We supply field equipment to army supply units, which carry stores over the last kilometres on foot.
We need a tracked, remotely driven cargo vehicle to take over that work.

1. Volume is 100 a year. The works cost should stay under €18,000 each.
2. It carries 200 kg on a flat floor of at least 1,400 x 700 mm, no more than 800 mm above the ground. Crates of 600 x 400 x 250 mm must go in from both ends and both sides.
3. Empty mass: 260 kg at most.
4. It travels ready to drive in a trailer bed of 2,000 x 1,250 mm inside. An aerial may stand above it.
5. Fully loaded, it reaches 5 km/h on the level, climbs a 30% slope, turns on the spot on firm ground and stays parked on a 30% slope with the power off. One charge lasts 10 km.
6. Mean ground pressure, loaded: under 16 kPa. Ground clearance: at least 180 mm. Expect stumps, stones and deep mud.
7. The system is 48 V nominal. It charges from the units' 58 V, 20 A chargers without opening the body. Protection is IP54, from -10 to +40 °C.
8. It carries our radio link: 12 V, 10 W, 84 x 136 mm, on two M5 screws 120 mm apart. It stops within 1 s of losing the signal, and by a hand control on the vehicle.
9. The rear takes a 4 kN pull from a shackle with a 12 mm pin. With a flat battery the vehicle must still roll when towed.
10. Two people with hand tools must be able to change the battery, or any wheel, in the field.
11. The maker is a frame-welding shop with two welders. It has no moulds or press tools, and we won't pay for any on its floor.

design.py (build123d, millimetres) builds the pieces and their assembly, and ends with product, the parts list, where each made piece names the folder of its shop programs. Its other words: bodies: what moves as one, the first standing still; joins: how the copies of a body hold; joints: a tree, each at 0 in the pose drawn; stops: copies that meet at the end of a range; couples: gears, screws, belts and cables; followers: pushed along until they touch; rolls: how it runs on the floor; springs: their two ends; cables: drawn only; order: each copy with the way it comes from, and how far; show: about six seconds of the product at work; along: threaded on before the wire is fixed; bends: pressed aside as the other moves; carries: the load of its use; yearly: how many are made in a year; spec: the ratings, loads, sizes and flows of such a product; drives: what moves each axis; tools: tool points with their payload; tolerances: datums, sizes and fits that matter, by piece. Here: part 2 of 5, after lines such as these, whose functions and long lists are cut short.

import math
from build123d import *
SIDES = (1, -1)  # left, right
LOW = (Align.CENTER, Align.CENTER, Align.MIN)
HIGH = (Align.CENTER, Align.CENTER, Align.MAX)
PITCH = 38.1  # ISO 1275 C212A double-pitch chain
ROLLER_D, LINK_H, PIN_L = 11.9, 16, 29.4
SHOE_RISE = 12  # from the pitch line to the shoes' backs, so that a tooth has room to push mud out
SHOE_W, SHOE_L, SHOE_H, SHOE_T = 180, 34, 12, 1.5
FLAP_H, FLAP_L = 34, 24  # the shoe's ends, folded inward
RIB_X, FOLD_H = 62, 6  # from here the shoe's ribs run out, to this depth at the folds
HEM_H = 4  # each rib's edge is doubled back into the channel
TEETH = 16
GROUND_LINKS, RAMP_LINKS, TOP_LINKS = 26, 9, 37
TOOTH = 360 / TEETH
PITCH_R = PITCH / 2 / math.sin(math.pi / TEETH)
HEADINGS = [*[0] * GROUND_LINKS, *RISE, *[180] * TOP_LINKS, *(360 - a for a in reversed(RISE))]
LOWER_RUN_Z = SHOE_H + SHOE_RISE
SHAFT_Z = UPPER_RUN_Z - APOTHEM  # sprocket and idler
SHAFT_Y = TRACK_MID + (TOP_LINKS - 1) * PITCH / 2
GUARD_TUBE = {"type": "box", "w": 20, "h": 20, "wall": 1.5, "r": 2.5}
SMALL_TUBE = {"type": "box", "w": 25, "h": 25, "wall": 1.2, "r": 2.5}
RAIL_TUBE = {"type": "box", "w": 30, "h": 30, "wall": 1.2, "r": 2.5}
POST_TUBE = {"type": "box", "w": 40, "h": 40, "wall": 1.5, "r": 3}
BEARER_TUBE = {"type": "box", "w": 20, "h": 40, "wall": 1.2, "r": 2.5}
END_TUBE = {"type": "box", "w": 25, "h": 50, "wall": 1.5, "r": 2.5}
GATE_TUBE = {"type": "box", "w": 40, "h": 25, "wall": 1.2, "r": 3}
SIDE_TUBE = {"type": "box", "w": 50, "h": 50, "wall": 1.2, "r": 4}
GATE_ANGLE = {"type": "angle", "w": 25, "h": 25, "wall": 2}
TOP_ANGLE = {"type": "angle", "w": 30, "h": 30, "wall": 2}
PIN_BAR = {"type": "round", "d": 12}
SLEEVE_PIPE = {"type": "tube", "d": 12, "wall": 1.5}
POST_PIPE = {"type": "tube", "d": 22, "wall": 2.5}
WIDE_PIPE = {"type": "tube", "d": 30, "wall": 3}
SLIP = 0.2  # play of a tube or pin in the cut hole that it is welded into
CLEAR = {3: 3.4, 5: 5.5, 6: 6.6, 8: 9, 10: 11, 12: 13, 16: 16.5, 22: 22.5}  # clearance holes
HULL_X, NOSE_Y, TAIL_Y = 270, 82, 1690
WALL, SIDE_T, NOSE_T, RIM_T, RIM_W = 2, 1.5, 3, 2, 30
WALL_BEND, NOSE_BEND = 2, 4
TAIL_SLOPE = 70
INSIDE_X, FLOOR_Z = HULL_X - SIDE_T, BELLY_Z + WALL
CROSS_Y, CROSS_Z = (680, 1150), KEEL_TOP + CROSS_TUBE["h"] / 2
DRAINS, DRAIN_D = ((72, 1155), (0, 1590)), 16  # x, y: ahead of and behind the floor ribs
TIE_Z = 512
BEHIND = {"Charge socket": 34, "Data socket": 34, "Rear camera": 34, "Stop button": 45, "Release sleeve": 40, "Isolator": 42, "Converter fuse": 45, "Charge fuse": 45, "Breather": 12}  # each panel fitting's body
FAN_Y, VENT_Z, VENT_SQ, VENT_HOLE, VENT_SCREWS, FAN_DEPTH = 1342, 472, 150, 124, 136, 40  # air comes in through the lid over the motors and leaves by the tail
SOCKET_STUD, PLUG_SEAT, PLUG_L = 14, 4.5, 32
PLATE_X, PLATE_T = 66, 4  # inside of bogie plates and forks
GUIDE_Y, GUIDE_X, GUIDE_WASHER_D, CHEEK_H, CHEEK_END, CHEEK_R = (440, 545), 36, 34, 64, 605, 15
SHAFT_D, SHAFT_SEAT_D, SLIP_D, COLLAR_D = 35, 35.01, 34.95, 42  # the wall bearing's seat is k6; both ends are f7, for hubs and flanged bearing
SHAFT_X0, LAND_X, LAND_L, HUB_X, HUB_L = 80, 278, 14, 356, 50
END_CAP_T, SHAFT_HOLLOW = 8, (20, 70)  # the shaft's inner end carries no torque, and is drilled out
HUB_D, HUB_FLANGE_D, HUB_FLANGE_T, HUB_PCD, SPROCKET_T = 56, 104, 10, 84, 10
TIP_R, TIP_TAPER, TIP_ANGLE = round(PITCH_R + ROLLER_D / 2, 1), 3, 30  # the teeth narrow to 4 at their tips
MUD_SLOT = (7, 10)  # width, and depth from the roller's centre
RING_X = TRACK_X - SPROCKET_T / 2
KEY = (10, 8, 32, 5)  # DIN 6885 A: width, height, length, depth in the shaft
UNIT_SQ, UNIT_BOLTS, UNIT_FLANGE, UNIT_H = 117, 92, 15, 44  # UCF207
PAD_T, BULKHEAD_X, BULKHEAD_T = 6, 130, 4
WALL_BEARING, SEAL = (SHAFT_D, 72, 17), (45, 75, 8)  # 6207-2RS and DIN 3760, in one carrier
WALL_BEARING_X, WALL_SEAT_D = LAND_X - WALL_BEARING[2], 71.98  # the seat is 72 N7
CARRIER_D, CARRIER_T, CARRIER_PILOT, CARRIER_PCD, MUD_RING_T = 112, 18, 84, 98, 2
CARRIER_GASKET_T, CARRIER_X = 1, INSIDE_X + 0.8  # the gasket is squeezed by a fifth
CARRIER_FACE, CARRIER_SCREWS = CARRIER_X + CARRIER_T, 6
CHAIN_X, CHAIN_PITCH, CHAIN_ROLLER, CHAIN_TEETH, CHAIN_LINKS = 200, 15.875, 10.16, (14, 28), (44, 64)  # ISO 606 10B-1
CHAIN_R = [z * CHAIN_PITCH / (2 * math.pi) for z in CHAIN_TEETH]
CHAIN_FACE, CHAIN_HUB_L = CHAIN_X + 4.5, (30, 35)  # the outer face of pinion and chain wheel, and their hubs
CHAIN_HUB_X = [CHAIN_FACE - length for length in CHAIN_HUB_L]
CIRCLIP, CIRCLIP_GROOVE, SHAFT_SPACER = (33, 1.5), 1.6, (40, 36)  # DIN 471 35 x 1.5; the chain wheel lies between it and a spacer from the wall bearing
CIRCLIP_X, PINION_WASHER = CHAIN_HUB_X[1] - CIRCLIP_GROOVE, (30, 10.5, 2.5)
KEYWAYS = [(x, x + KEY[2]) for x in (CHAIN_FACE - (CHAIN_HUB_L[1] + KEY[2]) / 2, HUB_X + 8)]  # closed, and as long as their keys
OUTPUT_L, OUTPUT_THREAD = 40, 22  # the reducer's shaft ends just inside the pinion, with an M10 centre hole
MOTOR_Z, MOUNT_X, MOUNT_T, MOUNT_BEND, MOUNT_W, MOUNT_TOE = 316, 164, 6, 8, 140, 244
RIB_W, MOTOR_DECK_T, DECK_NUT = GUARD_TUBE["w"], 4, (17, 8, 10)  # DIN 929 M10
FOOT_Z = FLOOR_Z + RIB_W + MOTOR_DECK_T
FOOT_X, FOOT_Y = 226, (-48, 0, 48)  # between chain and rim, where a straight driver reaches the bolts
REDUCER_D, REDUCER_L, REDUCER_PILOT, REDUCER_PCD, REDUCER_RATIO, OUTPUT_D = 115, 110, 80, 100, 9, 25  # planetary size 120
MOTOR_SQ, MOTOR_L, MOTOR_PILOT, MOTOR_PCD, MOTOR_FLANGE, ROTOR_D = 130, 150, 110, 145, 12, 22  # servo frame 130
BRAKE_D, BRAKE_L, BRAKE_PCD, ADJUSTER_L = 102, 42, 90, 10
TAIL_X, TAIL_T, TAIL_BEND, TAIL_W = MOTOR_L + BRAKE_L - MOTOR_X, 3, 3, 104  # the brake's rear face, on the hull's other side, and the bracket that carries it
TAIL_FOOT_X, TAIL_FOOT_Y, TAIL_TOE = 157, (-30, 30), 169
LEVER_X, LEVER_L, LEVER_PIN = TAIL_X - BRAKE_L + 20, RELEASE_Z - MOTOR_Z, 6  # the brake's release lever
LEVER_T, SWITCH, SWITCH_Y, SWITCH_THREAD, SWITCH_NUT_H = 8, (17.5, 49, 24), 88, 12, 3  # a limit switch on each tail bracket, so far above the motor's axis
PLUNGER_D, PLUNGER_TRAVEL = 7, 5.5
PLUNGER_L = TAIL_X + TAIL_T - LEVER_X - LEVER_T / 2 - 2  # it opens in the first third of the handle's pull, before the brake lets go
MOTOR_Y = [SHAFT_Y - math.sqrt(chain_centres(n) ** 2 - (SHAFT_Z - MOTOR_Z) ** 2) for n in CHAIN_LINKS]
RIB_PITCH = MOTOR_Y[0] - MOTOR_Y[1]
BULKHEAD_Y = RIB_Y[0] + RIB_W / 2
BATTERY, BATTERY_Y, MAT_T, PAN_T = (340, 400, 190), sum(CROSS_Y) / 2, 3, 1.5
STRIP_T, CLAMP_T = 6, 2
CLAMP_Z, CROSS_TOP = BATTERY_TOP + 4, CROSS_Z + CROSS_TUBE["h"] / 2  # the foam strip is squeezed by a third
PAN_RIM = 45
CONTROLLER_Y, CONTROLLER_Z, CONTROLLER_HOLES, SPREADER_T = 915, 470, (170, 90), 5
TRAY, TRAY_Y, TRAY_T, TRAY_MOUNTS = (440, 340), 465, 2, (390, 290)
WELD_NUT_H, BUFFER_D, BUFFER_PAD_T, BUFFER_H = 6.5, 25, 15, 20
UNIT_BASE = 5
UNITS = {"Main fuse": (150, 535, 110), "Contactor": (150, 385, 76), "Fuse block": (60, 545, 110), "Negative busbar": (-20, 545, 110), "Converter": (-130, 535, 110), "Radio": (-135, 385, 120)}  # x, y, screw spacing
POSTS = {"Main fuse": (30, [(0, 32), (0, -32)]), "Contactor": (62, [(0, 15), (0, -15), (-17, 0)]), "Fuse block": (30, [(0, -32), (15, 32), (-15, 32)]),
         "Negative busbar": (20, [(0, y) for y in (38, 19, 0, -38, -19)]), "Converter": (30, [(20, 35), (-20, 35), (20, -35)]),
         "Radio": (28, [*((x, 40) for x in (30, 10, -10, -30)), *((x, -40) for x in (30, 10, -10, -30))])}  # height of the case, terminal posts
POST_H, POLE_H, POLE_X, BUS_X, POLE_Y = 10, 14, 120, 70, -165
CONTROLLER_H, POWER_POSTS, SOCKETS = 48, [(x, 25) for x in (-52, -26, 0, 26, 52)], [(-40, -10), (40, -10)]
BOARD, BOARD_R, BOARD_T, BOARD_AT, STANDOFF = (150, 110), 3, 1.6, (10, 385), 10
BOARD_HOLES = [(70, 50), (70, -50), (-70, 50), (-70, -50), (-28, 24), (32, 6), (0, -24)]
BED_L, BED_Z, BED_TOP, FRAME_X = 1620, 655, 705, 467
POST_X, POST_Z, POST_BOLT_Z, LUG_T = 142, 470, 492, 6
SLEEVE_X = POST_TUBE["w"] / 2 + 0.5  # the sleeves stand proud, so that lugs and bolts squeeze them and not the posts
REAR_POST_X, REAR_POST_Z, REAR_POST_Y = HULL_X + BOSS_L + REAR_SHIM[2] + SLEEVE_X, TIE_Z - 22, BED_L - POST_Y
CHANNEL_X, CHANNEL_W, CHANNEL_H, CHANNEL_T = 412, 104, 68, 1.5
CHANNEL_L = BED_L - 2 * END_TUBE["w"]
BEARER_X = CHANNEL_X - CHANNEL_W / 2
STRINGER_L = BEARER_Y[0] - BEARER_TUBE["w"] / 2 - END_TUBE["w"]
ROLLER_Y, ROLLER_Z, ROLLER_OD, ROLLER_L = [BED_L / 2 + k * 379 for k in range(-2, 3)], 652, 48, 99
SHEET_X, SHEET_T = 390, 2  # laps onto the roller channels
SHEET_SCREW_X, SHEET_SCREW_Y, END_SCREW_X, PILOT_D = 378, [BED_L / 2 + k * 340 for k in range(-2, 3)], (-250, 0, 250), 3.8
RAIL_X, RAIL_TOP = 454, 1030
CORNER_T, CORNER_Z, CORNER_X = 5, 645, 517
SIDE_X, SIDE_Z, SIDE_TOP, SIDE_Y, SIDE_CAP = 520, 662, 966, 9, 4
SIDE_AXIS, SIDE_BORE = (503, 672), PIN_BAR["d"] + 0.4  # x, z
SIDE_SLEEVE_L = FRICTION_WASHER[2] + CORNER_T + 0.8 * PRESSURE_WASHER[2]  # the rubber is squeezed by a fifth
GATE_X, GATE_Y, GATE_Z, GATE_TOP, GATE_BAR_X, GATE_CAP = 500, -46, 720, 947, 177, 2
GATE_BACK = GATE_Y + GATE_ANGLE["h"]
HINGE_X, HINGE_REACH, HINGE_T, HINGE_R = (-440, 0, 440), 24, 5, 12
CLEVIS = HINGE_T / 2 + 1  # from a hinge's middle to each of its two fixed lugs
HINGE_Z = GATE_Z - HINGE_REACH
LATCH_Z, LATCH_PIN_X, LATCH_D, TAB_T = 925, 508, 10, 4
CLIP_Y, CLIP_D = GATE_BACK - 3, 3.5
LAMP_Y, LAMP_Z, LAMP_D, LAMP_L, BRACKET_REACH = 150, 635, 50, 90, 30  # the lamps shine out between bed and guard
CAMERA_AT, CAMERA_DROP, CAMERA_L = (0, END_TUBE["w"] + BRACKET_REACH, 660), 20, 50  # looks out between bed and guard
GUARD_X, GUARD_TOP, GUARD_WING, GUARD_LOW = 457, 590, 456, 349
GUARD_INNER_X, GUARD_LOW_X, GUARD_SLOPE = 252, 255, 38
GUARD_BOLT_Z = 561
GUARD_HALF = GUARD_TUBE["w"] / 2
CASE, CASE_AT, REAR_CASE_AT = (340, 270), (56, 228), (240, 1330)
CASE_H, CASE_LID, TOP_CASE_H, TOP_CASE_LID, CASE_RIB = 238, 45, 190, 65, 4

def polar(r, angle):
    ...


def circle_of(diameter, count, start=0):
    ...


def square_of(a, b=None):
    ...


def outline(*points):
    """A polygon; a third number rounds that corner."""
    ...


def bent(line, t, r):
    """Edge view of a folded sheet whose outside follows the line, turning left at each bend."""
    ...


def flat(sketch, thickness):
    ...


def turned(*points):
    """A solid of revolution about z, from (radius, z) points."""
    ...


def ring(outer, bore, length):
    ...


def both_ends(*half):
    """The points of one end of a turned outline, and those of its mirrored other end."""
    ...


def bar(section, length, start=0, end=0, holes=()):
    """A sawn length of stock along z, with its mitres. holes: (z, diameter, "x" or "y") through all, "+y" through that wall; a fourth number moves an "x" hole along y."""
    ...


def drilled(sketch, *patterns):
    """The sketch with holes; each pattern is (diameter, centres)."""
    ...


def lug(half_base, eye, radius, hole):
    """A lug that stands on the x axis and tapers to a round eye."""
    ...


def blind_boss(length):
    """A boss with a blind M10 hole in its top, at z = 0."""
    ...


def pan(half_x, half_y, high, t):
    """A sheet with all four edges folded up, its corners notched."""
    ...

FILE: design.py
def track_link(*outer):
    """One link of the chain with its shoe: a channel with two hemmed ribs, its ends folded inward. y runs along the track, z inward; each end is an outer or an inner one."""
    half, back, plate = SHOE_W / 2, -SHOE_RISE, [11.2 if end else 8 for end in outer]
    trough = lambda depth: [(half - 8 + 0.75 * depth, back - depth), (half + depth * 0.75, back + FLAP_H - depth / 6)]
    band = lambda a, b: outline(*a, *reversed(b), *((-x, z) for x, z in (*b, *reversed(a))))
    rib = [(RIB_X, back - SHOE_H), trough(FOLD_H)[0], trough(SHOE_H)[1]]
    hems = [(s * (SHOE_L / 2 - SHOE_T), back - SHOE_H + SHOE_T) for s in SIDES]
    taper = lambda less: outline(*((s * (w / 2 - less), z) for s in SIDES for w, z in [(SHOE_L, back - 20), (SHOE_L, back), (FLAP_L, back + FLAP_H + 1)][::s]))
    with BuildPart() as hollow:
        extrude(Plane.XZ * band(trough(SHOE_T), trough(SHOE_H + 1)), SHOE_L, both=True)
        extrude(Plane.YZ * taper(SHOE_T), SHOE_W, both=True, mode=Mode.INTERSECT)
    plan = lambda x: [(plate[0] + x, -PITCH), (plate[0] + x, -3), (plate[1] + x, 3), (plate[1] + x, PITCH)]
    with BuildPart() as side:
        with BuildSketch(Plane.YZ):
            SlotCenterToCenter(PITCH, LINK_H)
            Rectangle(PITCH / 2, SHOE_RISE, align=(Align.CENTER, Align.MAX))
        extrude(amount=PIN_L)
        extrude(outline(*plan(1.5), *reversed(plan(-1.5))), PITCH, both=True, mode=Mode.INTERSECT)
    with BuildPart() as link:
        extrude(Plane.XZ * band(trough(0), rib), SHOE_L, both=True)
        extrude(Plane.YZ * taper(0), SHOE_W, both=True, mode=Mode.INTERSECT)
        add(hollow.part, mode=Mode.SUBTRACT)
        with BuildSketch(Plane.YZ):
            with Locations(*hems):
                Rectangle(2 * SHOE_T, 2 * SHOE_T)
        extrude(amount=RIB_X, both=True, mode=Mode.SUBTRACT)
        with BuildSketch(Plane.YZ):
            with Locations(*hems):
                Circle(SHOE_T)
                Rectangle(2 * SHOE_T, HEM_H - SHOE_T, align=(Align.CENTER, Align.MIN))
        extrude(amount=RIB_X, both=True)
        add([side.part, side.part.mirror(Plane.YZ)])
        for y, pin in zip((-PITCH / 2, PITCH / 2), outer):
            with Locations(Pos(0, y) * Rot(0, 90, 0)):
                Cylinder(*((3, PIN_L) if pin else (ROLLER_D / 2, 19)))
    return link.part


def make_steel_track():
    links, y, z, places = [track_link(True, True), track_link(False, False)], -GROUND_LINKS * PITCH / 2, LOWER_RUN_Z, []
    for heading in HEADINGS:
        dy, dz = polar(PITCH, heading)
        places.append(Pos(0, y + dy / 2, z + dz / 2) * Rot(heading, 0, 0))
        y, z = y + dy, z + dz
    with BuildPart() as track:
        add([*(place * links[k % 2] for k, place in enumerate(places[:-1])), places[-1] * track_link(True, False)], clean=False)  # the cranked link closes the loop
    return track.part


# ================================================================ drive


def toothed(count, pitch_r, seat_r, tip_r, flank, start=0):
    """A chain wheel's outline: round seats for the rollers, with flanks that open by that angle."""
    with BuildSketch() as gap:
        with BuildLine():
            side = lambda s: [(-seat_r * math.sin(math.radians(flank)), s * seat_r * math.cos(math.radians(flank)))]
            far = lambda s: [(side(s)[0][0] + polar(3 * seat_r, flank)[0], side(s)[0][1] + s * polar(3 * seat_r, flank)[1])]
            Polyline(*side(1), *far(1), *far(-1), *side(-1))
            ThreePointArc(*side(1), (-seat_r, 0), *side(-1))
        make_face()
    with BuildSketch() as wheel:
        Circle(tip_r)
        with PolarLocations(pitch_r, count, start):
            add(gap.sketch, mode=Mode.SUBTRACT)
    return wheel.sketch


def keyed_bore(d, width, depth):
    with BuildSketch() as bore:
        Circle(d / 2)
        Rectangle(width, d / 2 + depth, align=(Align.CENTER, Align.MIN))
    return bore.sketch


def make_track_sprocket(taper=True):
    """The teeth are tapered on both sides to find the chain; mud leaves by a slot under each roller."""
    width, depth = MUD_SLOT
    with BuildSketch() as plate:
        add(toothed(TEETH, PITCH_R, ROLLER_D / 2 + 0.1, TIP_R, 28, TOOTH / 2))
        with PolarLocations(PITCH_R, TEETH, TOOTH / 2):
            SlotOverall(2 * depth, width, mode=Mode.SUBTRACT)
    with BuildPart() as sprocket:
        extrude(drilled(plate.sketch, (HUB_D + 0.4, [(0, 0)]), (CLEAR[8], circle_of(HUB_PCD, 6)), (34, circle_of(124, 6, 30))), SPROCKET_T)
        if taper:
            slope = math.tan(math.radians(TIP_ANGLE))
            root, past = TIP_R - TIP_TAPER / slope, TIP_TAPER + slope
            add(turned((0, 0), (root, 0), (TIP_R + 1, past), (TIP_R + 1, SPROCKET_T - past), (root, SPROCKET_T), (0, SPROCKET_T)), mode=Mode.INTERSECT)
    return sprocket.part


def make_sprocket_hub():
    face, bore, body, flange = RING_X - HUB_X, SHAFT_D / 2, HUB_D / 2, HUB_FLANGE_D / 2
    with BuildPart() as hub:
        add(turned((bore, 0.5), (bore + 0.5, 0), (body, 0), (body, face - HUB_FLANGE_T), (flange, face - HUB_FLANGE_T), (flange, face), (body, face), (body, HUB_L - 1), (body - 1, HUB_L), (bore, HUB_L)))
        extrude(keyed_bore(SHAFT_D, KEY[0], KEY[1] - KEY[3] + 0.3), HUB_L, mode=Mode.SUBTRACT)
        with Locations(*((x, y, face) for x, y in circle_of(HUB_PCD, 6))):
            Hole(4, HUB_FLANGE_T)  # M8
    return hub.part


def make_drive_shaft(stock=0, grooved=True):
    """z counts from the middle of the hull. The seal's land is larger than both keyed ends. stock: what is left for grinding on it and on the bearing's seat."""
    r, slip, land, collar, end = SHAFT_D / 2, SLIP_D / 2, SEAL[0] / 2, COLLAR_D / 2, HUB_X + HUB_L - 2
    seat = [(slip, WALL_BEARING_X - 3), (SHAFT_SEAT_D / 2 + stock, WALL_BEARING_X - 2), (SHAFT_SEAT_D / 2 + stock, LAND_X)]
    cone = [(land + stock, LAND_X), (land + stock, LAND_X + LAND_L - 4 * stock), (collar, LAND_X + LAND_L + 6)]  # leads the seal's lip on
    groove = [(slip, CIRCLIP_X), (CIRCLIP[0] / 2, CIRCLIP_X), (CIRCLIP[0] / 2, CHAIN_HUB_X[1]), (slip, CHAIN_HUB_X[1])] * grooved
    drill, floor = SHAFT_HOLLOW[0] / 2, SHAFT_X0 + SHAFT_HOLLOW[1]
    hollow = [(0, floor + drill * math.tan(math.radians(31))), (drill, floor), (drill, SHAFT_X0)]
    with BuildPart() as shaft:
        add(turned(*hollow, (r - 1.5, SHAFT_X0), (slip, SHAFT_X0 + 4), *groove, *seat, *cone, (collar, HUB_X), (slip, HUB_X), (slip, end - 1), (r - 1, end), (0, end)))
        with BuildSketch(Plane.XZ.offset(KEY[3] - r)):
            for z0, z1 in KEYWAYS:
                with Locations((0, (z0 + z1) / 2)):
                    SlotOverall(z1 - z0, KEY[0], rotation=90)
        extrude(amount=-KEY[3], mode=Mode.SUBTRACT)
        with Locations((0, 0, end)):
            Hole(6, 26)  # M12
            Hole(5.1, 32)
    return shaft.part


def make_shaft_spacer():
    return ring(*SHAFT_SPACER, WALL_BEARING_X - CHAIN_FACE)


def make_circlip():
    r, thickness = CIRCLIP[0] / 2, CIRCLIP[1]
    with BuildPart() as clip:
        with BuildSketch():
            with Locations((0, -1)):
                Circle(r + 2.9)
            with PolarLocations(r + 2.6, 2, 78, 24, endpoint=True):
                Circle(3)
                Circle(1.25, mode=Mode.SUBTRACT)
            Circle(r, mode=Mode.SUBTRACT)
            Rectangle(3, 2 * r, align=(Align.CENTER, Align.MIN), mode=Mode.SUBTRACT)
        extrude(amount=thickness)
    return clip.part


def make_end_washer():
    return ring(GUIDE_WASHER_D, CLEAR[12], PLATE_T)


def make_end_cap():
    return ring(50, CLEAR[12], END_CAP_T)


def tail_plate(front, high, corner, *patterns):
    """A plate round the drive shaft that stands on the belly and against the tail; holes are given about the shaft."""
    back, top = TAIL_Y - WALL, SHAFT_Z + high
    slope = TAIL_SLOPE + 8  # clears the tail's bends
    with BuildSketch() as plate:
        add(outline((front, FLOOR_Z), (back - slope, FLOOR_Z), (back, FLOOR_Z + slope), (back, top), (front, top, corner)))
        with Locations(((front + back - slope) / 2 + 6, FLOOR_Z + 32)):
            SlotOverall(back - slope - front - 18, 34, mode=Mode.SUBTRACT)  # lightens it
    return drilled(Pos(-SHAFT_Y, -SHAFT_Z) * plate.sketch, *patterns)


def carrier_screws():
    return circle_of(CARRIER_PCD, CARRIER_SCREWS)


def make_bearing_pad(stock=0):
    """stock: what is left in the bore for the boring head."""
    reach = CARRIER_D / 2 + 12
    return flat(tail_plate(SHAFT_Y - reach, reach, 60, (CARRIER_PILOT - stock, [(0, 0)]), (6, carrier_screws())), PAD_T)  # M6


def make_bulkhead():
    return flat(tail_plate(BULKHEAD_Y, 62, 16, (70, [(0, 0)]), (CLEAR[12], square_of(UNIT_BOLTS))), BULKHEAD_T)


def carrier_disc(bore):
    with BuildSketch() as disc:
        Circle(CARRIER_D / 2)
    return drilled(disc.sketch, (bore, [(0, 0)]), (CLEAR[6], carrier_screws()))


def make_carrier_gasket():
    return flat(carrier_disc(CARRIER_PILOT + 0.4), CARRIER_GASKET_T)


def make_mud_ring():
    """Covers the seal, and leaves 1 mm round the shaft."""
    return flat(carrier_disc(SEAL[0] + 2), MUD_RING_T)


def make_seal_carrier():
    """Holds the wall bearing and the seal in bores of one chucking, so that the shaft runs true to the lip."""
    pilot, rim, seal, seat = CARRIER_PILOT / 2 - 0.03, CARRIER_D / 2, SEAL[1] / 2, WALL_SEAT_D / 2
    step, floor = CARRIER_T - SEAL[2], WALL_BEARING_X - CARRIER_X
    outside = [(pilot - 0.5, floor - 4), (pilot, floor - 3), (pilot, 0), (rim, 0), (rim, CARRIER_T - 1), (rim - 1, CARRIER_T)]
    inside = [(seal + 0.5, CARRIER_T), (seal, CARRIER_T - 1), (seal, step), (seat + 0.4, step), (seat, step - 0.4), (seat, floor), (seat - 4, floor), (seat - 4, floor - 4)]
    with BuildPart() as carrier:
        add(turned(*outside, *inside))
        with Locations(*((x, y, CARRIER_T) for x, y in carrier_screws())):
            Hole(CLEAR[6] / 2, CARRIER_T)
    return carrier.part


def make_motor_deck():
    """Lies on two floor ribs and against the wall."""
    half, inner = (RIB_PITCH + RIB_W) / 2 - 4, MOUNT_X + MOUNT_T
    shape = outline((inner, -half, 8), (INSIDE_X, -half), (INSIDE_X, half), (inner, half, 8))
    return flat(drilled(shape, (CLEAR[10], [(FOOT_X, y) for y in FOOT_Y])), MOTOR_DECK_T)


def make_motor_bracket():
    """About the motor's axis; the slots in its foot tension the chain."""
    drop, toe, top = MOTOR_Z - FOOT_Z, MOUNT_TOE - MOUNT_X, 62
    with BuildPart() as bracket:
        extrude(Plane.YZ * bent([(top, 0), (-drop, 0), (-drop, toe)][::-1], MOUNT_T, MOUNT_BEND), MOUNT_W / 2, both=True)
        fillet(bracket.edges().filter_by(Axis.Z).group_by(Axis.Y)[-1], 45)
        with Locations((0, 0, MOUNT_T)):
            Hole(REDUCER_PILOT / 2 + 0.2, MOUNT_T)
            with Locations(*circle_of(REDUCER_PCD, 4, 45)):
                Hole(CLEAR[10] / 2, MOUNT_T)
        with BuildSketch(Plane.XZ.offset(drop)):
            with Locations(*((y, FOOT_X - MOUNT_X) for y in FOOT_Y)):
                SlotCenterToCenter(12, CLEAR[10])
        extrude(amount=-MOUNT_T, mode=Mode.SUBTRACT)
    return bracket.part


def make_tail_deck():
    """Lies on two floor ribs, under a gearmotor's tail."""
    half, inner = (RIB_PITCH + RIB_W) / 2 - 4, TAIL_X + 2
    shape = outline((inner, -half, 4), (TAIL_TOE, -half, 4), (TAIL_TOE, half, 4), (inner, half, 4))
    return flat(drilled(shape, (CLEAR[10], [(TAIL_FOOT_X, y) for y in TAIL_FOOT_Y])), MOTOR_DECK_T)


def make_tail_bracket():
    """About the motor's axis. Carries the gearmotor's far end on the brake's screws; its ear anchors the release cable and holds the release switch."""
    drop, toe, top, half = MOTOR_Z - FOOT_Z, TAIL_TOE - TAIL_X, LEVER_L + 11, TAIL_W / 2
    with BuildPart() as bracket:
        extrude(Plane.YZ * bent([(-drop, toe), (-drop, 0), (top, 0)], TAIL_T, TAIL_BEND), half, both=True)
        extrude(outline((-half, -drop), (half, -drop), (half, 32, 20), (10, top, 8), (-10, top, 8), (-half, 32, 20)), toe, mode=Mode.INTERSECT)
        with Locations((0, 0, TAIL_T)):
            Hole(30, TAIL_T)
            with Locations(*circle_of(BRAKE_PCD, 3, 30)):
                Hole(CLEAR[5] / 2, TAIL_T)
            with Locations((0, LEVER_L)):
                Hole(CLEAR[6] / 2, TAIL_T)
            with Locations((0, SWITCH_Y)):
                Hole(CLEAR[12] / 2, TAIL_T)
        with BuildSketch(Plane.XZ.offset(drop)):
            with Locations(*((y, TAIL_FOOT_X - TAIL_X) for y in TAIL_FOOT_Y)):
                SlotCenterToCenter(12, CLEAR[10])
        extrude(amount=-TAIL_T, mode=Mode.SUBTRACT)
    return bracket.part


def make_bearing_housing():
    with BuildPart() as housing:
        with BuildSketch():
            RectangleRounded(UNIT_SQ, UNIT_SQ, 13)
            with Locations(*square_of(UNIT_BOLTS)):
                Circle(7, mode=Mode.SUBTRACT)
        extrude(amount=UNIT_FLANGE)
        Cylinder(46, 34, align=LOW)
        Cylinder(24.1, 34, align=LOW, mode=Mode.SUBTRACT)
    return housing.part


def make_bearing_insert():
    with BuildPart() as insert:
        add(turned((SHAFT_D / 2, 2), (24, 2), (24, 34.1), (25, 34.1), (25, UNIT_H), (SHAFT_D / 2, UNIT_H)))
        with BuildSketch(Plane.XZ):
            with Locations((0, UNIT_H - 5)):
                Circle(3)
        extrude(amount=-30, mode=Mode.SUBTRACT)
    return insert.part


def lip_seal(bore, outer, width):
    return turned((bore / 2, 1), (bore / 2 + 2, 1), (bore / 2 + 2, 0), (outer / 2, 0), (outer / 2, width), (bore / 2, width))


def key(width, height, length):
    with BuildPart() as part:
        with BuildSketch(Plane.XZ):
            SlotOverall(length, width, rotation=90)
        extrude(amount=-height)
    return part.part


def stock_sprocket(k, hub, bore, key_width):
    """A 10B sprocket with a hub, a keyway and a set screw over the key: 0 is the pinion, 1 the chain wheel."""
    count, length = CHAIN_TEETH[k], CHAIN_HUB_L[k]
    pitch_r = CHAIN_PITCH / 2 / math.sin(math.pi / count)
    with BuildPart() as wheel:
        Cylinder(hub / 2, length, align=LOW)
        extrude(Pos(0, 0, CHAIN_X - CHAIN_HUB_X[k]) * toothed(count, pitch_r, CHAIN_ROLLER / 2 + 0.4, pitch_r + 3.5, 22), CHAIN_FACE - CHAIN_X, both=True)
        extrude(keyed_bore(bore, key_width, 3.3), length, mode=Mode.SUBTRACT)
        with BuildSketch(Plane.XZ):
            with Locations((0, 12)):
                Circle(3)
        extrude(amount=-hub / 2, mode=Mode.SUBTRACT)
    return wheel.part


def chain_path(k):
    """Centres of a drive chain's rollers about the drive shaft, and the pinion's angle that meets them."""
    small, large = CHAIN_R
    pinion = Vector(MOTOR_Y[k] - SHAFT_Y, MOTOR_Z - SHAFT_Z)
    line = math.degrees(math.atan2(-pinion.Y, -pinion.X))
    wrap = 90 + math.degrees(math.asin((large - small) / pinion.length))
    span = math.sqrt(pinion.length**2 - (large - small) ** 2)
    on_large, on_small = (lambda a: Vector(polar(large, a))), (lambda a: pinion + Vector(polar(small, a)))
    runs = [(large * math.radians(2 * wrap), lambda f: on_large(line - wrap + 2 * wrap * f)),
            (span, lambda f: on_large(line + wrap) * (1 - f) + on_small(line + wrap) * f),
            (small * math.radians(360 - 2 * wrap), lambda f: on_small(line + wrap + (360 - 2 * wrap) * f)),
            (span, lambda f: on_small(line - wrap) * (1 - f) + on_large(line - wrap) * f)]
    total, rollers = sum(length for length, _ in runs), []
    for n in range(CHAIN_LINKS[k]):
        along = (large * math.radians(wrap - line) + n * total / CHAIN_LINKS[k]) % total
        for length, point in runs:
            if along <= length:
                rollers.append(point(along / length))
                break
            along -= length
    seated = min(rollers, key=lambda p: p.X) - pinion
    return [(p.X, p.Y) for p in rollers], math.degrees(math.atan2(seated.Y, seated.X)) % (360 / CHAIN_TEETH[0])

def drive_chain(k):
    rollers = chain_path(k)[0]
    with BuildSketch() as plates:
        offset(outline(*rollers), 7, kind=Kind.INTERSECTION)
        offset(outline(*rollers), -7, kind=Kind.INTERSECTION, mode=Mode.SUBTRACT)
    with BuildPart() as chain:
        for s in SIDES:
            extrude(Pos(0, 0, s * 6.6) * plates.sketch, 1.7, both=True)
        with Locations(*rollers):
            Cylinder(CHAIN_ROLLER / 2, 9.8)
    return chain.part


def make_reducer_housing():
    with BuildPart() as housing:
        Cylinder(REDUCER_PILOT / 2, 5, align=LOW)
        Cylinder(REDUCER_D / 2, REDUCER_L, align=HIGH)
        with BuildSketch(Plane.XY.offset(-REDUCER_L)):
            RectangleRounded(MOTOR_SQ, MOTOR_SQ, 12)
        extrude(amount=22)
        add(turned((0, 5), (17.6, 5), (17.6, -20), (42, -20), (42, -60), (22.1, -60), (22.1, 5 - REDUCER_L), (MOTOR_PILOT / 2, 5 - REDUCER_L), (MOTOR_PILOT / 2, -REDUCER_L), (0, -REDUCER_L)), mode=Mode.SUBTRACT)
        with Locations(*circle_of(REDUCER_PCD, 4, 45)):
            Hole(5, 18)
        with Locations(*((x, y, -REDUCER_L) for x, y in circle_of(MOTOR_PCD, 4, 45))):
            Cylinder(4, 16, align=LOW, mode=Mode.SUBTRACT)
    return housing.part


def make_reducer_output():
    """Planet carrier and output shaft."""
    shoulder, floor = CHAIN_HUB_X[0] - MOUNT_X, OUTPUT_L - OUTPUT_THREAD
    with BuildPart() as output:
        add(turned((0, -45), (41.5, -45), (41.5, -20.1), (17.5, -20.1), (17.5, shoulder), (OUTPUT_D / 2, shoulder), (OUTPUT_D / 2, OUTPUT_L), (5, OUTPUT_L), (5, floor), (0, floor)))
        add(Pos(0, OUTPUT_D / 2 - 4, 25) * key(8, 7, 28))
    return output.part


def make_reducer_input():
    """Sun gear and keyed hub."""
    with BuildPart() as hub:
        add(turned((0, -45.1), (30, -45.1), (30, -59.9), (22, -59.9), (22, 10 - REDUCER_L), (0, 10 - REDUCER_L)))
        extrude(Pos(0, 0, -REDUCER_L) * keyed_bore(ROTOR_D, 6, 2.8), 45, mode=Mode.SUBTRACT)
    return hub.part


def make_motor_stator():
    with BuildPart() as stator:
        Cylinder(MOTOR_PILOT / 2, 4, align=LOW)
        with BuildSketch():
            RectangleRounded(MOTOR_SQ, MOTOR_SQ, 12)
            with Locations(*circle_of(MOTOR_PCD, 4, 45)):
                Circle(4.5, mode=Mode.SUBTRACT)
        extrude(amount=-MOTOR_FLANGE)
        with BuildSketch():
            Circle(58)
            with PolarLocations(59, 24):
                Rectangle(8, 4)
        extrude(amount=-MOTOR_L)
        with Locations((0, 56, -75)):
            Box(56, 28, 60, align=(Align.CENTER, Align.MIN, Align.CENTER))  # terminal box
        add(turned((0, 4), (12.6, 4), (12.6, -25), (33, -25), (33, 25 - MOTOR_L), (12.6, 25 - MOTOR_L), (12.6, -MOTOR_L), (0, -MOTOR_L)), mode=Mode.SUBTRACT)
        with Locations(*((x, y, -MOTOR_L) for x, y in circle_of(BRAKE_PCD, 3, 30))):
            Cylinder(2.5, 12, align=LOW, mode=Mode.SUBTRACT)
    return stator.part


def make_motor_rotor():
    """With a key at each end, for the reducer and the brake."""
    tail = -MOTOR_L - 22
    with BuildPart() as rotor:
        add(turned((0, 45), (ROTOR_D / 2, 45), (ROTOR_D / 2, 5), (12.5, 5), (12.5, -25.1), (32.3, -25.1), (32.3, 25.1 - MOTOR_L), (12.5, 25.1 - MOTOR_L), (12.5, -MOTOR_L), (7.5, -MOTOR_L), (7.5, tail), (0, tail)))
        add([Pos(0, ROTOR_D / 2 - 3.5, 27) * key(6, 6, 28), Pos(0, 4.5, tail + 11) * key(5, 5, 16)])
    return rotor.part


def make_brake_body():
    with BuildPart() as brake:
        add(turned((38, 0), (BRAKE_D / 2, 0), (BRAKE_D / 2, BRAKE_L - 2), (BRAKE_D / 2 - 2, BRAKE_L), (0, BRAKE_L), (0, 26), (15, 26), (15, 8.2), (38, 8.2)))
        with Locations(*((x, y, BRAKE_L) for x, y in circle_of(BRAKE_PCD, 3, 30))):
            Hole(CLEAR[5] / 2, BRAKE_L)
        with Locations(Pos(0, 0, LEVER_X - TAIL_X + BRAKE_L) * Rot(0, 90, 0)):
            with Locations((0, 0, BRAKE_D / 2), (0, 0, -BRAKE_D / 2)):
                Cylinder(LEVER_PIN / 2 + 0.05, 13, mode=Mode.SUBTRACT)
    return brake.part


def make_brake_lever():
    """The yoke that lifts the brake's armature, about its two pins."""
    inner, outer = BRAKE_D / 2 + 1, BRAKE_D / 2 + 5
    with BuildPart() as lever:
        with BuildSketch():
            Circle(outer)
            Rectangle(14, LEVER_L + 7, align=(Align.CENTER, Align.MIN))
            Circle(inner, mode=Mode.SUBTRACT)
            split(bisect_by=Plane.XZ.offset(6), keep=Keep.BOTTOM)
        extrude(amount=LEVER_T / 2, both=True)
        with Locations(Rot(0, 90, 0)):
            with Locations((0, 0, inner - 2), (0, 0, 2 - inner)):
                Cylinder(LEVER_PIN / 2, 8)
    return lever.part


def make_cable_adjuster():
    with BuildPart() as adjuster:
        add(hexagon(10, ADJUSTER_L))
        Cylinder(3, 10, align=HIGH)  # M6
        Cylinder(1.25, 2 * ADJUSTER_L, mode=Mode.SUBTRACT)
    return adjuster.part


def make_release_switch():
    """Its threaded bush points to -z."""
    bore = PLUNGER_D / 2 + 0.05
    with BuildPart() as switch:
        Box(*SWITCH, align=LOW)
        Cylinder(6, SWITCH_THREAD, align=HIGH)  # M12 x 1
        add(turned((0, -SWITCH_THREAD), (bore, -SWITCH_THREAD), (bore, 2), (5.5, 2), (5.5, 4 + PLUNGER_TRAVEL), (0, 4 + PLUNGER_TRAVEL)), mode=Mode.SUBTRACT)
    return switch.part


def make_release_plunger():
    r = PLUNGER_D / 2
    return turned((0, -PLUNGER_L), (r, -PLUNGER_L, 2), (r, 2), (5, 2), (5, 4), (0, 4))


def make_release_sleeve():
    back = -BEHIND["Release sleeve"]
    return turned((1.25, back), (11, back), (11, 0), (14, 0), (14, 6), (12, 8), (4.05, 8), (4.05, -30), (1.25, -30))


def make_release_handle():
    with BuildPart() as handle:
        add(turned((0, -29.9), (4, -29.9), (4, 8.1), (7, 8.1), (7, 40), (0, 40)))
        with Locations(Pos(0, 0, 40) * Rot(0, 90, 0)):
            Cylinder(8, 64)
    return handle.part


def make_brake_disc():
    with BuildPart() as disc:
        add(turned((0, 0.2), (37, 0.2), (37, 8), (14, 8), (14, 20), (0, 20)))
        extrude(keyed_bore(15, 5, 2.3), 20, mode=Mode.SUBTRACT)
    return disc.part


# ================================================================ electrics


def trough(width, length, high, t):
    """A sheet with its two side edges folded up."""
    with BuildPart() as part:
        extrude(Plane.XZ * bent([(-width / 2, high), (-width / 2, 0), (width / 2, 0), (width / 2, high)], t, WALL_BEND), length / 2, both=True)
    return part.part


def battery_window():
    with BuildSketch() as window:
        RectangleRounded(*(size - 2 * PAN_RIM for size in BATTERY[:2]), 20)
    return window.sketch


def make_battery_tray():
    with BuildPart() as tray:
        add(pan(*(size / 2 + PAN_T + 0.5 for size in BATTERY[:2]), 20, PAN_T))
        extrude(battery_window(), PAN_T, mode=Mode.SUBTRACT)
    return tray.part


def make_battery_mat():
    with BuildSketch() as mat:
        RectangleRounded(BATTERY[0] - 4, BATTERY[1] - 4, 5)
        add(battery_window(), mode=Mode.SUBTRACT)
    return flat(mat.sketch, MAT_T)


def make_clamp_strip():
    return flat(outline((-15, -190), (15, -190), (15, 190), (-15, 190)), STRIP_T)


def make_clamp_post():
    return blind_boss(CLAMP_Z - CROSS_TOP)


def make_battery_clamp():
    with BuildPart() as clamp:
        add(trough(40, CROSS_Y[1] - CROSS_Y[0] + 30, 20, CLAMP_T))
        with Locations(*((0, y - BATTERY_Y, CLAMP_T) for y in CROSS_Y)):
            Hole(CLEAR[10] / 2, CLAMP_T)
    return clamp.part


def make_heat_spreader():
    with BuildSketch() as plate:
        RectangleRounded(CONTROLLER_HOLES[0] + 90, CONTROLLER_HOLES[1] + 40, 8)
    return flat(drilled(plate.sketch, (CLEAR[6] + 0.4, square_of(*CONTROLLER_HOLES))), SPREADER_T)


def make_buffer_pad():  # M8
    return ring(BUFFER_D, 8, BUFFER_PAD_T)


def unit_screws():
    return [(x, y + s * span / 2) for x, y, span in UNITS.values() for s in SIDES]


def board_screws():
    return [(BOARD_AT[0] + x, BOARD_AT[1] + y) for x, y in BOARD_HOLES]


def make_electronics_tray():
    with BuildPart() as tray:
        add(trough(*TRAY, 18, TRAY_T))
        for d, centres in ((6.4, unit_screws()), (4.2, board_screws())):  # clinch nuts, standoffs
            with Locations(*((x, y - TRAY_Y, TRAY_T) for x, y in centres)):
                Hole(d / 2, TRAY_T)
        with Locations(*((x, y, TRAY_T) for x, y in square_of(*TRAY_MOUNTS))):
            Hole(CLEAR[8] / 2, TRAY_T)
    return tray.part


def make_vehicle_board():
    with BuildSketch() as board:
        RectangleRounded(*BOARD, BOARD_R)
    return flat(drilled(board.sketch, (3.2, BOARD_HOLES)), BOARD_T)


def make_battery():
    with BuildPart() as battery:
        Box(*BATTERY, align=LOW)
        fillet(battery.edges().filter_by(Axis.Z), 10)
        with Locations((0, 0, BATTERY[2])):
            with Locations((POLE_X, POLE_Y), (-POLE_X, POLE_Y)):
                Cylinder(11, POLE_H, align=LOW)  # poles
            with Locations((BUS_X, POLE_Y)):
                Box(26, 20, POLE_H, align=LOW)  # socket for the management bus
            with Locations((140, 30), (-140, 30)):
                Box(14, 130, 10, align=LOW)  # grips
    return battery.part


def make_motor_controller():
    with BuildPart() as controller:
        with BuildSketch():
            RectangleRounded(CONTROLLER_HOLES[0] + 20, CONTROLLER_HOLES[1] + 20, 6)
            with Locations(*square_of(*CONTROLLER_HOLES)):
                Circle(3.5, mode=Mode.SUBTRACT)
        extrude(amount=UNIT_BASE)
        with BuildSketch():
            RectangleRounded(CONTROLLER_HOLES[0] - 26, CONTROLLER_HOLES[1] + 20, 8)
        extrude(amount=CONTROLLER_H)
        with Locations(Plane.XY.offset(CONTROLLER_H)):
            with Locations(*POWER_POSTS):
                Cylinder(8, POST_H, align=LOW)  # battery and phase terminals
            with Locations(*SOCKETS):
                Box(30, 18, POST_H, align=LOW)  # sockets for the bus and the motor's sensors
    return controller.part


def tray_unit(name, width, fins=0):
    """A unit on a flange with two screw holes, with terminal posts on top."""
    span, (height, terminals) = UNITS[name][2], POSTS[name]
    with BuildPart() as unit:
        with BuildSketch():
            RectangleRounded(width, span + 16, 5)
            with Locations((0, span / 2), (0, -span / 2)):
                Circle(CLEAR[5] / 2, mode=Mode.SUBTRACT)
        extrude(amount=UNIT_BASE)
        with BuildSketch():
            RectangleRounded(width, span - 18, 24 if name == "Contactor" else 4)
        extrude(amount=height)
        with Locations(Plane.XY.offset(height)):
            with Locations(*terminals):
                Cylinder(6, POST_H, align=LOW)
            if fins:
                with GridLocations((width - 10) / (fins - 1), 1, fins, 1):
                    Box(2, span - 66, 8, align=LOW)
    return unit.part


def panel_part(head_d, head_l, behind, lens=0, knob=None):
    """A fitting for a 22 mm panel hole: its head in front of z = 0, its thread and body behind."""
    with BuildPart() as part:
        Cylinder(11, behind, align=HIGH)
        Cylinder(head_d / 2, head_l, align=LOW)
        fillet(part.edges().group_by(Axis.Z)[-1], min(head_l / 3, head_d / 2.5))
        with Locations((0, 0, head_l)):
            if lens:
                Hole(lens / 2, 3)
            if knob:
                Box(*knob, align=LOW)
    return part.part


def make_breather():
    """Its hood has a small opening to the front and a large one to the side."""
    r = 28
    with BuildPart() as breather:
        add(panel_part(2 * r, 90, BEHIND["Breather"]))
        for angle, z, d in ((-85, 66, 8), (-20, 46, 18)):
            with Locations(Rot(0, 0, angle) * Pos(r, 0, z) * Rot(0, 90, 0)):
                Hole(d / 2, 10)
    return breather.part


def make_stop_button():
    back = -BEHIND["Stop button"]
    return turned((0, back), (11, back), (11, 0), (15, 0), (15, 10), (9, 10), (9, 18), (20, 18), (20, 30, 6), (0, 30))


def make_front_camera():
    """Hangs from its M8 stud and looks toward -y."""
    with BuildPart() as camera:
        Cylinder(4, 13, align=HIGH)
        Cylinder(9, CAMERA_DROP, align=LOW)
        with Locations(Pos(0, 0, CAMERA_DROP) * Rot(90, 0, 0)):
            Cylinder(14, CAMERA_L)
            with Locations((0, 0, CAMERA_L / 2)):
                Hole(10, 3)
    return camera.part


def filter_frame(high, deep):
    """A frame for a square cut-out, with four M5 holes in its back."""
    with BuildPart() as housing:
        with BuildSketch():
            RectangleRounded(VENT_SQ, VENT_SQ, 6)
        extrude(amount=high)
        with BuildSketch():
            RectangleRounded(VENT_HOLE - 1, VENT_HOLE - 1, 4)
        extrude(amount=-deep)
        with Locations(*square_of(VENT_SCREWS)):
            Cylinder(2.5, 10, align=LOW, mode=Mode.SUBTRACT)
    return housing.part


def make_cooling_fan():
    """Draws air from under the rim of its hood."""
    with BuildPart() as fan:
        with BuildSketch(Plane.XY.offset(18)):
            RectangleRounded(VENT_SQ + 44, VENT_SQ + 44, 20)
        extrude(amount=34)
        fillet(fan.edges().group_by(Axis.Z)[-1], 8)
        with BuildSketch(Plane.XY.offset(18)):
            RectangleRounded(VENT_SQ + 38, VENT_SQ + 38, 17)
        extrude(amount=28, mode=Mode.SUBTRACT)
        add(filter_frame(46, FAN_DEPTH))
        with BuildSketch(Plane.XY.offset(-FAN_DEPTH)):
            Circle(56)
            Circle(22, mode=Mode.SUBTRACT)
        extrude(amount=25, mode=Mode.SUBTRACT)
    return fan.part


def make_vent_filter():
    with BuildPart() as vent:
        add(filter_frame(14, 18))
        with Locations((0, 0, 14)):
            with GridLocations(1, 15, 1, 8):
                Box(VENT_HOLE - 4, 11, 9, align=HIGH, mode=Mode.SUBTRACT)  # louvres
    return vent.part


def make_drain_valve():
    """A grommet with a flap that opens outward; z = 0 is the belly's underside."""
    neck = DRAIN_D / 2
    return turned((0, -2), (neck + 3, -2), (neck + 4, 0), (neck, 0), (neck, WALL), (neck + 0.8, WALL), (neck - 1, WALL + 2), (neck - 3, WALL + 2), (neck - 3, 0), (0, 0))


def make_lid_socket():
    """M16 stud, flange, and M12 spigot for the plug."""
    return turned((0, -SOCKET_STUD), (8, -SOCKET_STUD), (8, 0), (12, 0), (12, 3), (6, 3), (6, PLUG_SEAT + 8), (0, PLUG_SEAT + 8))


def make_cable_plug():
    return turned((0, 8), (6, 8), (6, 0), (9, 0), (9, 20), (5, PLUG_L), (0, PLUG_L))


def make_work_lamp():
    with BuildPart() as lamp:
        Cylinder(LAMP_D / 2, LAMP_L, align=LOW)
        chamfer(lamp.edges().filter_by(GeomType.CIRCLE), 3)
        Cylinder(4, 14, align=LOW, mode=Mode.SUBTRACT)  # M8
    return lamp.part


def aerial(length, d, stud, elbow=0):
    with BuildPart() as part:
        Cylinder(4, stud, align=HIGH)
        Cylinder(7, min(length, 45), align=LOW)
        Cylinder(d / 2, length, align=LOW)
        if elbow:
            with Locations(Pos(0, 0, length - 8) * Rot(90, 0, 0)):
                Cone(6, 4.5, elbow, align=LOW)
    return part.part


# ================================================================ bed


def make_end_member():
    return bar(END_TUBE, 2 * FRAME_X, holes=[(FRAME_X + x, PILOT_D, "+y") for x in END_SCREW_X])


def make_bed_bearer():
    return bar(BEARER_TUBE, 2 * BEARER_X)


def make_bed_stringer():  # closes a post's top and takes its moment to the next bearer
    return bar(POST_TUBE, STRINGER_L)


def make_roller_channel():
    half = CHANNEL_W / 2
    with BuildPart() as channel:
        extrude(Plane.XZ * bent([(half, -CHANNEL_H), (half, 0), (-half, 0), (-half, -CHANNEL_H)], CHANNEL_T, WALL_BEND), CHANNEL_L / 2, both=True)
        with BuildSketch(Plane.YZ):
            with Locations(*((y - BED_L / 2, ROLLER_Z - BED_TOP) for y in ROLLER_Y)):
                Circle(8.5 / 2)
        extrude(amount=half, both=True, mode=Mode.SUBTRACT)
        with Locations(*((SHEET_SCREW_X - CHANNEL_X, y - BED_L / 2) for y in SHEET_SCREW_Y)):
            Hole(PILOT_D / 2, CHANNEL_T)
    return channel.part


def make_bed_roller():
    bore, r, end = SLEEVE_PIPE["d"] / 2 + 0.25, ROLLER_OD / 2, ROLLER_L / 2
    return turned(*both_ends((bore, end), (r - 2, end), (r, end - 2)))


def make_roller_sleeve():
    return bar(SLEEVE_PIPE, CHANNEL_W - 2 * CHANNEL_T)


def floor_screws():
    return [(s * SHEET_SCREW_X, y) for s in SIDES for y in SHEET_SCREW_Y] + [(x, y) for y in (END_TUBE["w"] / 2, BED_L - END_TUBE["w"] / 2) for x in END_SCREW_X]


def make_bed_floor():
    return flat(drilled(outline((-SHEET_X, 3, 5), (SHEET_X, 3, 5), (SHEET_X, BED_L - 3, 5), (-SHEET_X, BED_L - 3, 5)), (6, floor_screws())), SHEET_T)


def make_front_post():
    return bar(POST_TUBE, BED_Z - POST_Z, holes=[(POST_BOLT_Z - POST_Z, POST_PIPE["d"] + SLIP, "x"), (GUARD_BOLT_Z - POST_Z, SLEEVE_PIPE["d"] + SLIP, "y")])


def make_rear_post():
    return bar(POST_TUBE, BED_Z - REAR_POST_Z, holes=[(TIE_Z - REAR_POST_Z, WIDE_PIPE["d"] + SLIP, "x")])


def make_post_sleeve():
    return bar(POST_PIPE, 2 * SLEEVE_X)


def make_rear_sleeve():  # leaves 4 mm all round its bolt
    return bar(WIDE_PIPE, 2 * SLEEVE_X)


def make_corner_post():
    return bar(RAIL_TUBE, RAIL_TOP - BED_TOP - RAIL_TUBE["w"] / 2, end=-45)


def make_middle_post():
    return bar(RAIL_TUBE, RAIL_TOP - BED_TOP - RAIL_TUBE["w"])


def make_top_rail():
    return bar(RAIL_TUBE, BED_L - RAIL_TUBE["w"], 45, -45)


def make_top_bar():
    return bar(TOP_ANGLE, 2 * RAIL_X - RAIL_TUBE["w"])


def make_corner_plate():
    x, z = SIDE_AXIS
    shape = outline((RAIL_X, CORNER_Z, 3), (CORNER_X, CORNER_Z, 3), (CORNER_X, z + 8, 8), (x - 8, z + 24, 12), (x - 8, GATE_Z + 20, 3), (RAIL_X, GATE_Z + 20, 3))
    return flat(drilled(shape, (SIDE_BORE, [SIDE_AXIS])), CORNER_T)


def make_side_pin():
    return bar(PIN_BAR, 30)


def make_side_sleeve():
    return bar(SLEEVE_PIPE, SIDE_SLEEVE_L)


def make_side_beam():
    return bar(SIDE_TUBE, BED_L - 2 * SIDE_Y)


def side_cap(hole):
    size, (x, z) = SIDE_TUBE["w"], SIDE_AXIS
    with BuildSketch() as cap:
        with Locations((SIDE_X - size / 2 - x, SIDE_Z + size / 2 - z)):
            RectangleRounded(size, size, SIDE_TUBE["r"])
        Circle(hole / 2, mode=Mode.SUBTRACT)
    return flat(cap.sketch, SIDE_CAP)


def make_front_side_cap():
    return side_cap(SIDE_BORE)


def make_rear_side_cap():  # carries a bolted sleeve for its pivot, so that the side comes off
    return side_cap(8.5)


def make_side_rail():
    return bar(SMALL_TUBE, BED_L - 2 * SIDE_Y - SMALL_TUBE["w"], 45, -45)


def make_side_end_upright():
    return bar(SMALL_TUBE, SIDE_TOP - SIDE_Z - SIDE_TUBE["h"] - SMALL_TUBE["w"] / 2, end=-45)


def make_side_upright():
    return bar(SMALL_TUBE, SIDE_TOP - SIDE_Z - SIDE_TUBE["h"] - SMALL_TUBE["w"])


def make_latch_pin():
    collar, r, end = SIDE_Y - GATE_BACK - TAB_T, LATCH_D / 2, SIDE_Y - CLIP_Y + 10
    with BuildPart() as pin:
        add(turned((0, 0), (9, 0), (9, collar), (r, collar), (r, end - 3), (r - 2, end), (0, end)))
        with BuildSketch(Plane.XZ):
            with Locations((0, SIDE_Y - CLIP_Y)):
                Circle(2)
        extrude(amount=r, both=True, mode=Mode.SUBTRACT)
    return pin.part


def make_spring_clip():
    """R-clip as it sits, sprung open: its straight leg stands in the pin's hole, its waved leg presses on the pin."""
    loop, lean, below, above = 17, 35, 18, 34
    with BuildPart() as clip:
        with BuildLine() as wire:
            hug = CenterArc((0, 0), (LATCH_D + CLIP_D) / 2, -below, below + above)
            waist = JernArc(hug @ 0, -(hug % 0), 5, below + 30)
            PolarLine(waist @ 1, 14, direction=waist % 1)
            neck = JernArc(hug @ 1, hug % 1, 5, -above - lean)
            rise = PolarLine(neck @ 1, (loop + polar(loop, lean)[0] - (neck @ 1).X) / polar(1, lean)[1], direction=neck % 1)
            eye = JernArc(rise @ 1, rise % 1, loop, 180 + lean)
            Line(eye @ 1, (0, -22))
        path = Wire(wire.edges())
        with BuildSketch(Plane(path @ 0, z_dir=path % 0)):
            Circle(CLIP_D / 2)
        sweep(path=path)
    return clip.part


def make_gate_sill():
    return bar(GATE_TUBE, 2 * (GATE_X - GATE_CAP))


def make_gate_cap():
    with BuildSketch() as cap:
        RectangleRounded(GATE_TUBE["w"], GATE_TUBE["h"], GATE_TUBE["r"])
    return flat(cap.sketch, GATE_CAP)


def make_gate_rail():
    return bar(GATE_ANGLE, 2 * GATE_X, 45, -45)


def make_gate_left_stile():
    return bar(GATE_ANGLE, GATE_TOP - GATE_Z - GATE_TUBE["h"], start=45)


def make_gate_right_stile():
    return bar(GATE_ANGLE, GATE_TOP - GATE_Z - GATE_TUBE["h"], end=-45)


def make_gate_bar():
    return bar(GATE_ANGLE, GATE_TOP - GATE_Z - GATE_TUBE["h"] - GATE_ANGLE["w"])


def make_latch_tab():
    return flat(drilled(outline((-22, -15, 2), (16, -15, 8), (16, 15, 8), (-22, 15, 2)), (LATCH_D + 4, [(0, 0)])), TAB_T)


def make_hinge_lug():
    return flat(lug(BED_TOP - HINGE_Z, (0, HINGE_REACH), HINGE_R - 1, 8.3), HINGE_T)


def make_gate_lug():
    return flat(lug(BED_TOP - HINGE_Z + 3, (0, HINGE_REACH), HINGE_R - 1, SLEEVE_PIPE["d"] + 0.4), HINGE_T)


def make_hinge_sleeve():
    return bar(SLEEVE_PIPE, 2 * CLEVIS)


def make_bracket_lug():
    """Holds a lamp, the front camera or the whip aerial."""
    return flat(lug(HINGE_R, (0, BRACKET_REACH), HINGE_R - 1, CLEAR[8]), HINGE_T)


# ================================================================ guard


def make_guard_top_bar():
    return bar(GUARD_TUBE, 2 * GUARD_X, -45, 45)


def make_guard_end():
    return bar(GUARD_TUBE, GUARD_TOP - GUARD_WING, 45, -45)


def make_guard_wing_bar():
    return bar(GUARD_TUBE, GUARD_X - POST_X - GUARD_HALF, end=-45)


def make_guard_inner_upright():
    return bar(GUARD_TUBE, GUARD_TOP - GUARD_WING - 2 * GUARD_HALF)


def make_guard_upright():
    foot = GUARD_LOW + GUARD_HALF
    return bar(GUARD_TUBE, GUARD_TOP - GUARD_HALF - foot, holes=[(GUARD_BOLT_Z - foot, SLEEVE_PIPE["d"] + SLIP, "y"), (GUARD_WING + 3 - foot, CLEAR[8], "y")])


def make_guard_sleeve():  # one in each upright and two in each post
    return bar(SLEEVE_PIPE, GUARD_TUBE["h"])


def make_guard_low_bar():
    return bar(GUARD_TUBE, 2 * GUARD_LOW_X, GUARD_SLOPE / 2, -GUARD_SLOPE / 2)


def make_guard_brace():
    return bar(GUARD_TUBE, (GUARD_WING - GUARD_HALF - GUARD_LOW) / math.sin(math.radians(GUARD_SLOPE)), GUARD_SLOPE / 2, GUARD_SLOPE - 90)


# ================================================================ cargo


def ribbed_case(high, lid):
    """A stacking case: ribs up its corners, a rim under the lid, and in the lid a seat for the latch between two grab bars."""
    (w, l), rim = CASE, high - lid
    with BuildPart() as case:
        for less, z, top in ((24, 0, high), (10, 0, 12), (0, rim - 6, rim + 7), (8, high - CASE_RIB, high)):  # body, foot, rim and the lid's edge
            with BuildSketch(Plane.XY.offset(z)) as band:
                Rectangle(w - less, l - less)
                chamfer(band.vertices(), 12)
            extrude(amount=top - z)
        with BuildSketch():
            with Locations(*((s * x, 0) for s in SIDES for x in (125, 147))):
                Rectangle(CASE_RIB, l - 10)
            with GridLocations(1, 200, 1, 2):
                Rectangle(w - 10, CASE_RIB)
        extrude(amount=high)
        with Locations((0, 0, rim)):
            Box(126, l, lid, align=LOW)
        with Locations(*(Pos(x, y, high - 14) * Rot(0, 90, 0) for x, y in square_of(200, l - 22))):
            Cylinder(6, 64)
        with BuildSketch(Plane.XZ):
            with Locations(*((s * 100, rim + 13) for s in SIDES)):
                RectangleRounded(68, 20, 6)
                RectangleRounded(62, 14, 3, mode=Mode.SUBTRACT)
        extrude(amount=l / 2 - 6, both=True)
    return case.part


def make_tool_case():
    with BuildPart() as case:
        add(ribbed_case(CASE_H, CASE_LID))
        with GridLocations(30, 1, 2, 1):
            Box(CASE_RIB, CASE[1] - 18, CASE_H, align=LOW)
        with GridLocations(1, 50, 1, 3):
            Box(CASE[0] - 10, CASE_RIB, CASE_H, align=LOW)
    return case.part


def make_top_case():
    """Its ends have a sunk panel between two diamond bosses in a grid of ribs; its sides have slanted ribs, and its lid a stacking ear to each side of the latch."""
    (w, l), rim = CASE, TOP_CASE_H - TOP_CASE_LID
    with BuildPart() as case:
        add(ribbed_case(TOP_CASE_H, TOP_CASE_LID))
        with BuildSketch(Plane.XZ):
            with Locations((0, 26), (0, 60), (0, 90)):
                Rectangle(w - 44, CASE_RIB)
            with Locations(*((s * x, 0) for s in SIDES for x in (80, 108))):
                Rectangle(CASE_RIB, rim, align=(Align.CENTER, Align.MIN))
            with Locations((0, 58)):
                Rectangle(156, 60, mode=Mode.SUBTRACT)
            with Locations(*((s * 108, 60) for s in SIDES)):
                Rectangle(18, 18, rotation=45)
                Rectangle(11, 11, rotation=45, mode=Mode.SUBTRACT)
        extrude(amount=l / 2 - 5, both=True)
        with BuildSketch(Plane.YZ):
            with Locations(*((y, (rim + 10) / 2) for y in (-66, -30))):
                Rectangle(CASE_RIB, rim - 10)
            with Locations(*((y, (rim + 10) / 2) for y in (0, 34, 68))):
                Rectangle(CASE_RIB, rim - 10, rotation=-18)
        extrude(amount=w / 2 - 5, both=True)
        with BuildSketch(*(Plane.XZ.offset(s * (l / 2 - 10)) for s in SIDES)):
            with Locations(*((s * 105, TOP_CASE_H) for s in SIDES)):
                Trapezoid(90, 12, 55, align=(Align.CENTER, Align.MIN))
        extrude(amount=6, both=True)
    return case.part


def make_case_latch():
    with BuildPart() as latch:
        Box(112, 38, 9, align=LOW)
        chamfer(latch.edges().group_by(Axis.Z)[-1], 3)
        with Locations((0, 4, 9)):
            with GridLocations(35, 1, 3, 1):
                Box(16, 6, 6, mode=Mode.SUBTRACT)
    return latch.part


def make_case_handle():
    """The telescopic handle on the side of the lower case."""
    with BuildPart() as handle:
        Box(24, 24, 360, align=LOW)
        with Locations((0, 0, 360)):
            Cylinder(9, 110, align=LOW)
        with Locations((0, 0, 470)):
            Box(24, 24, 165, align=LOW)
        with BuildSketch(Plane.XZ.offset(-12)):
            with Locations((0, 647)):
                RectangleRounded(24, 26, 5)
                RectangleRounded(19, 21, 3, mode=Mode.SUBTRACT)
        extrude(amount=36)
    return handle.part
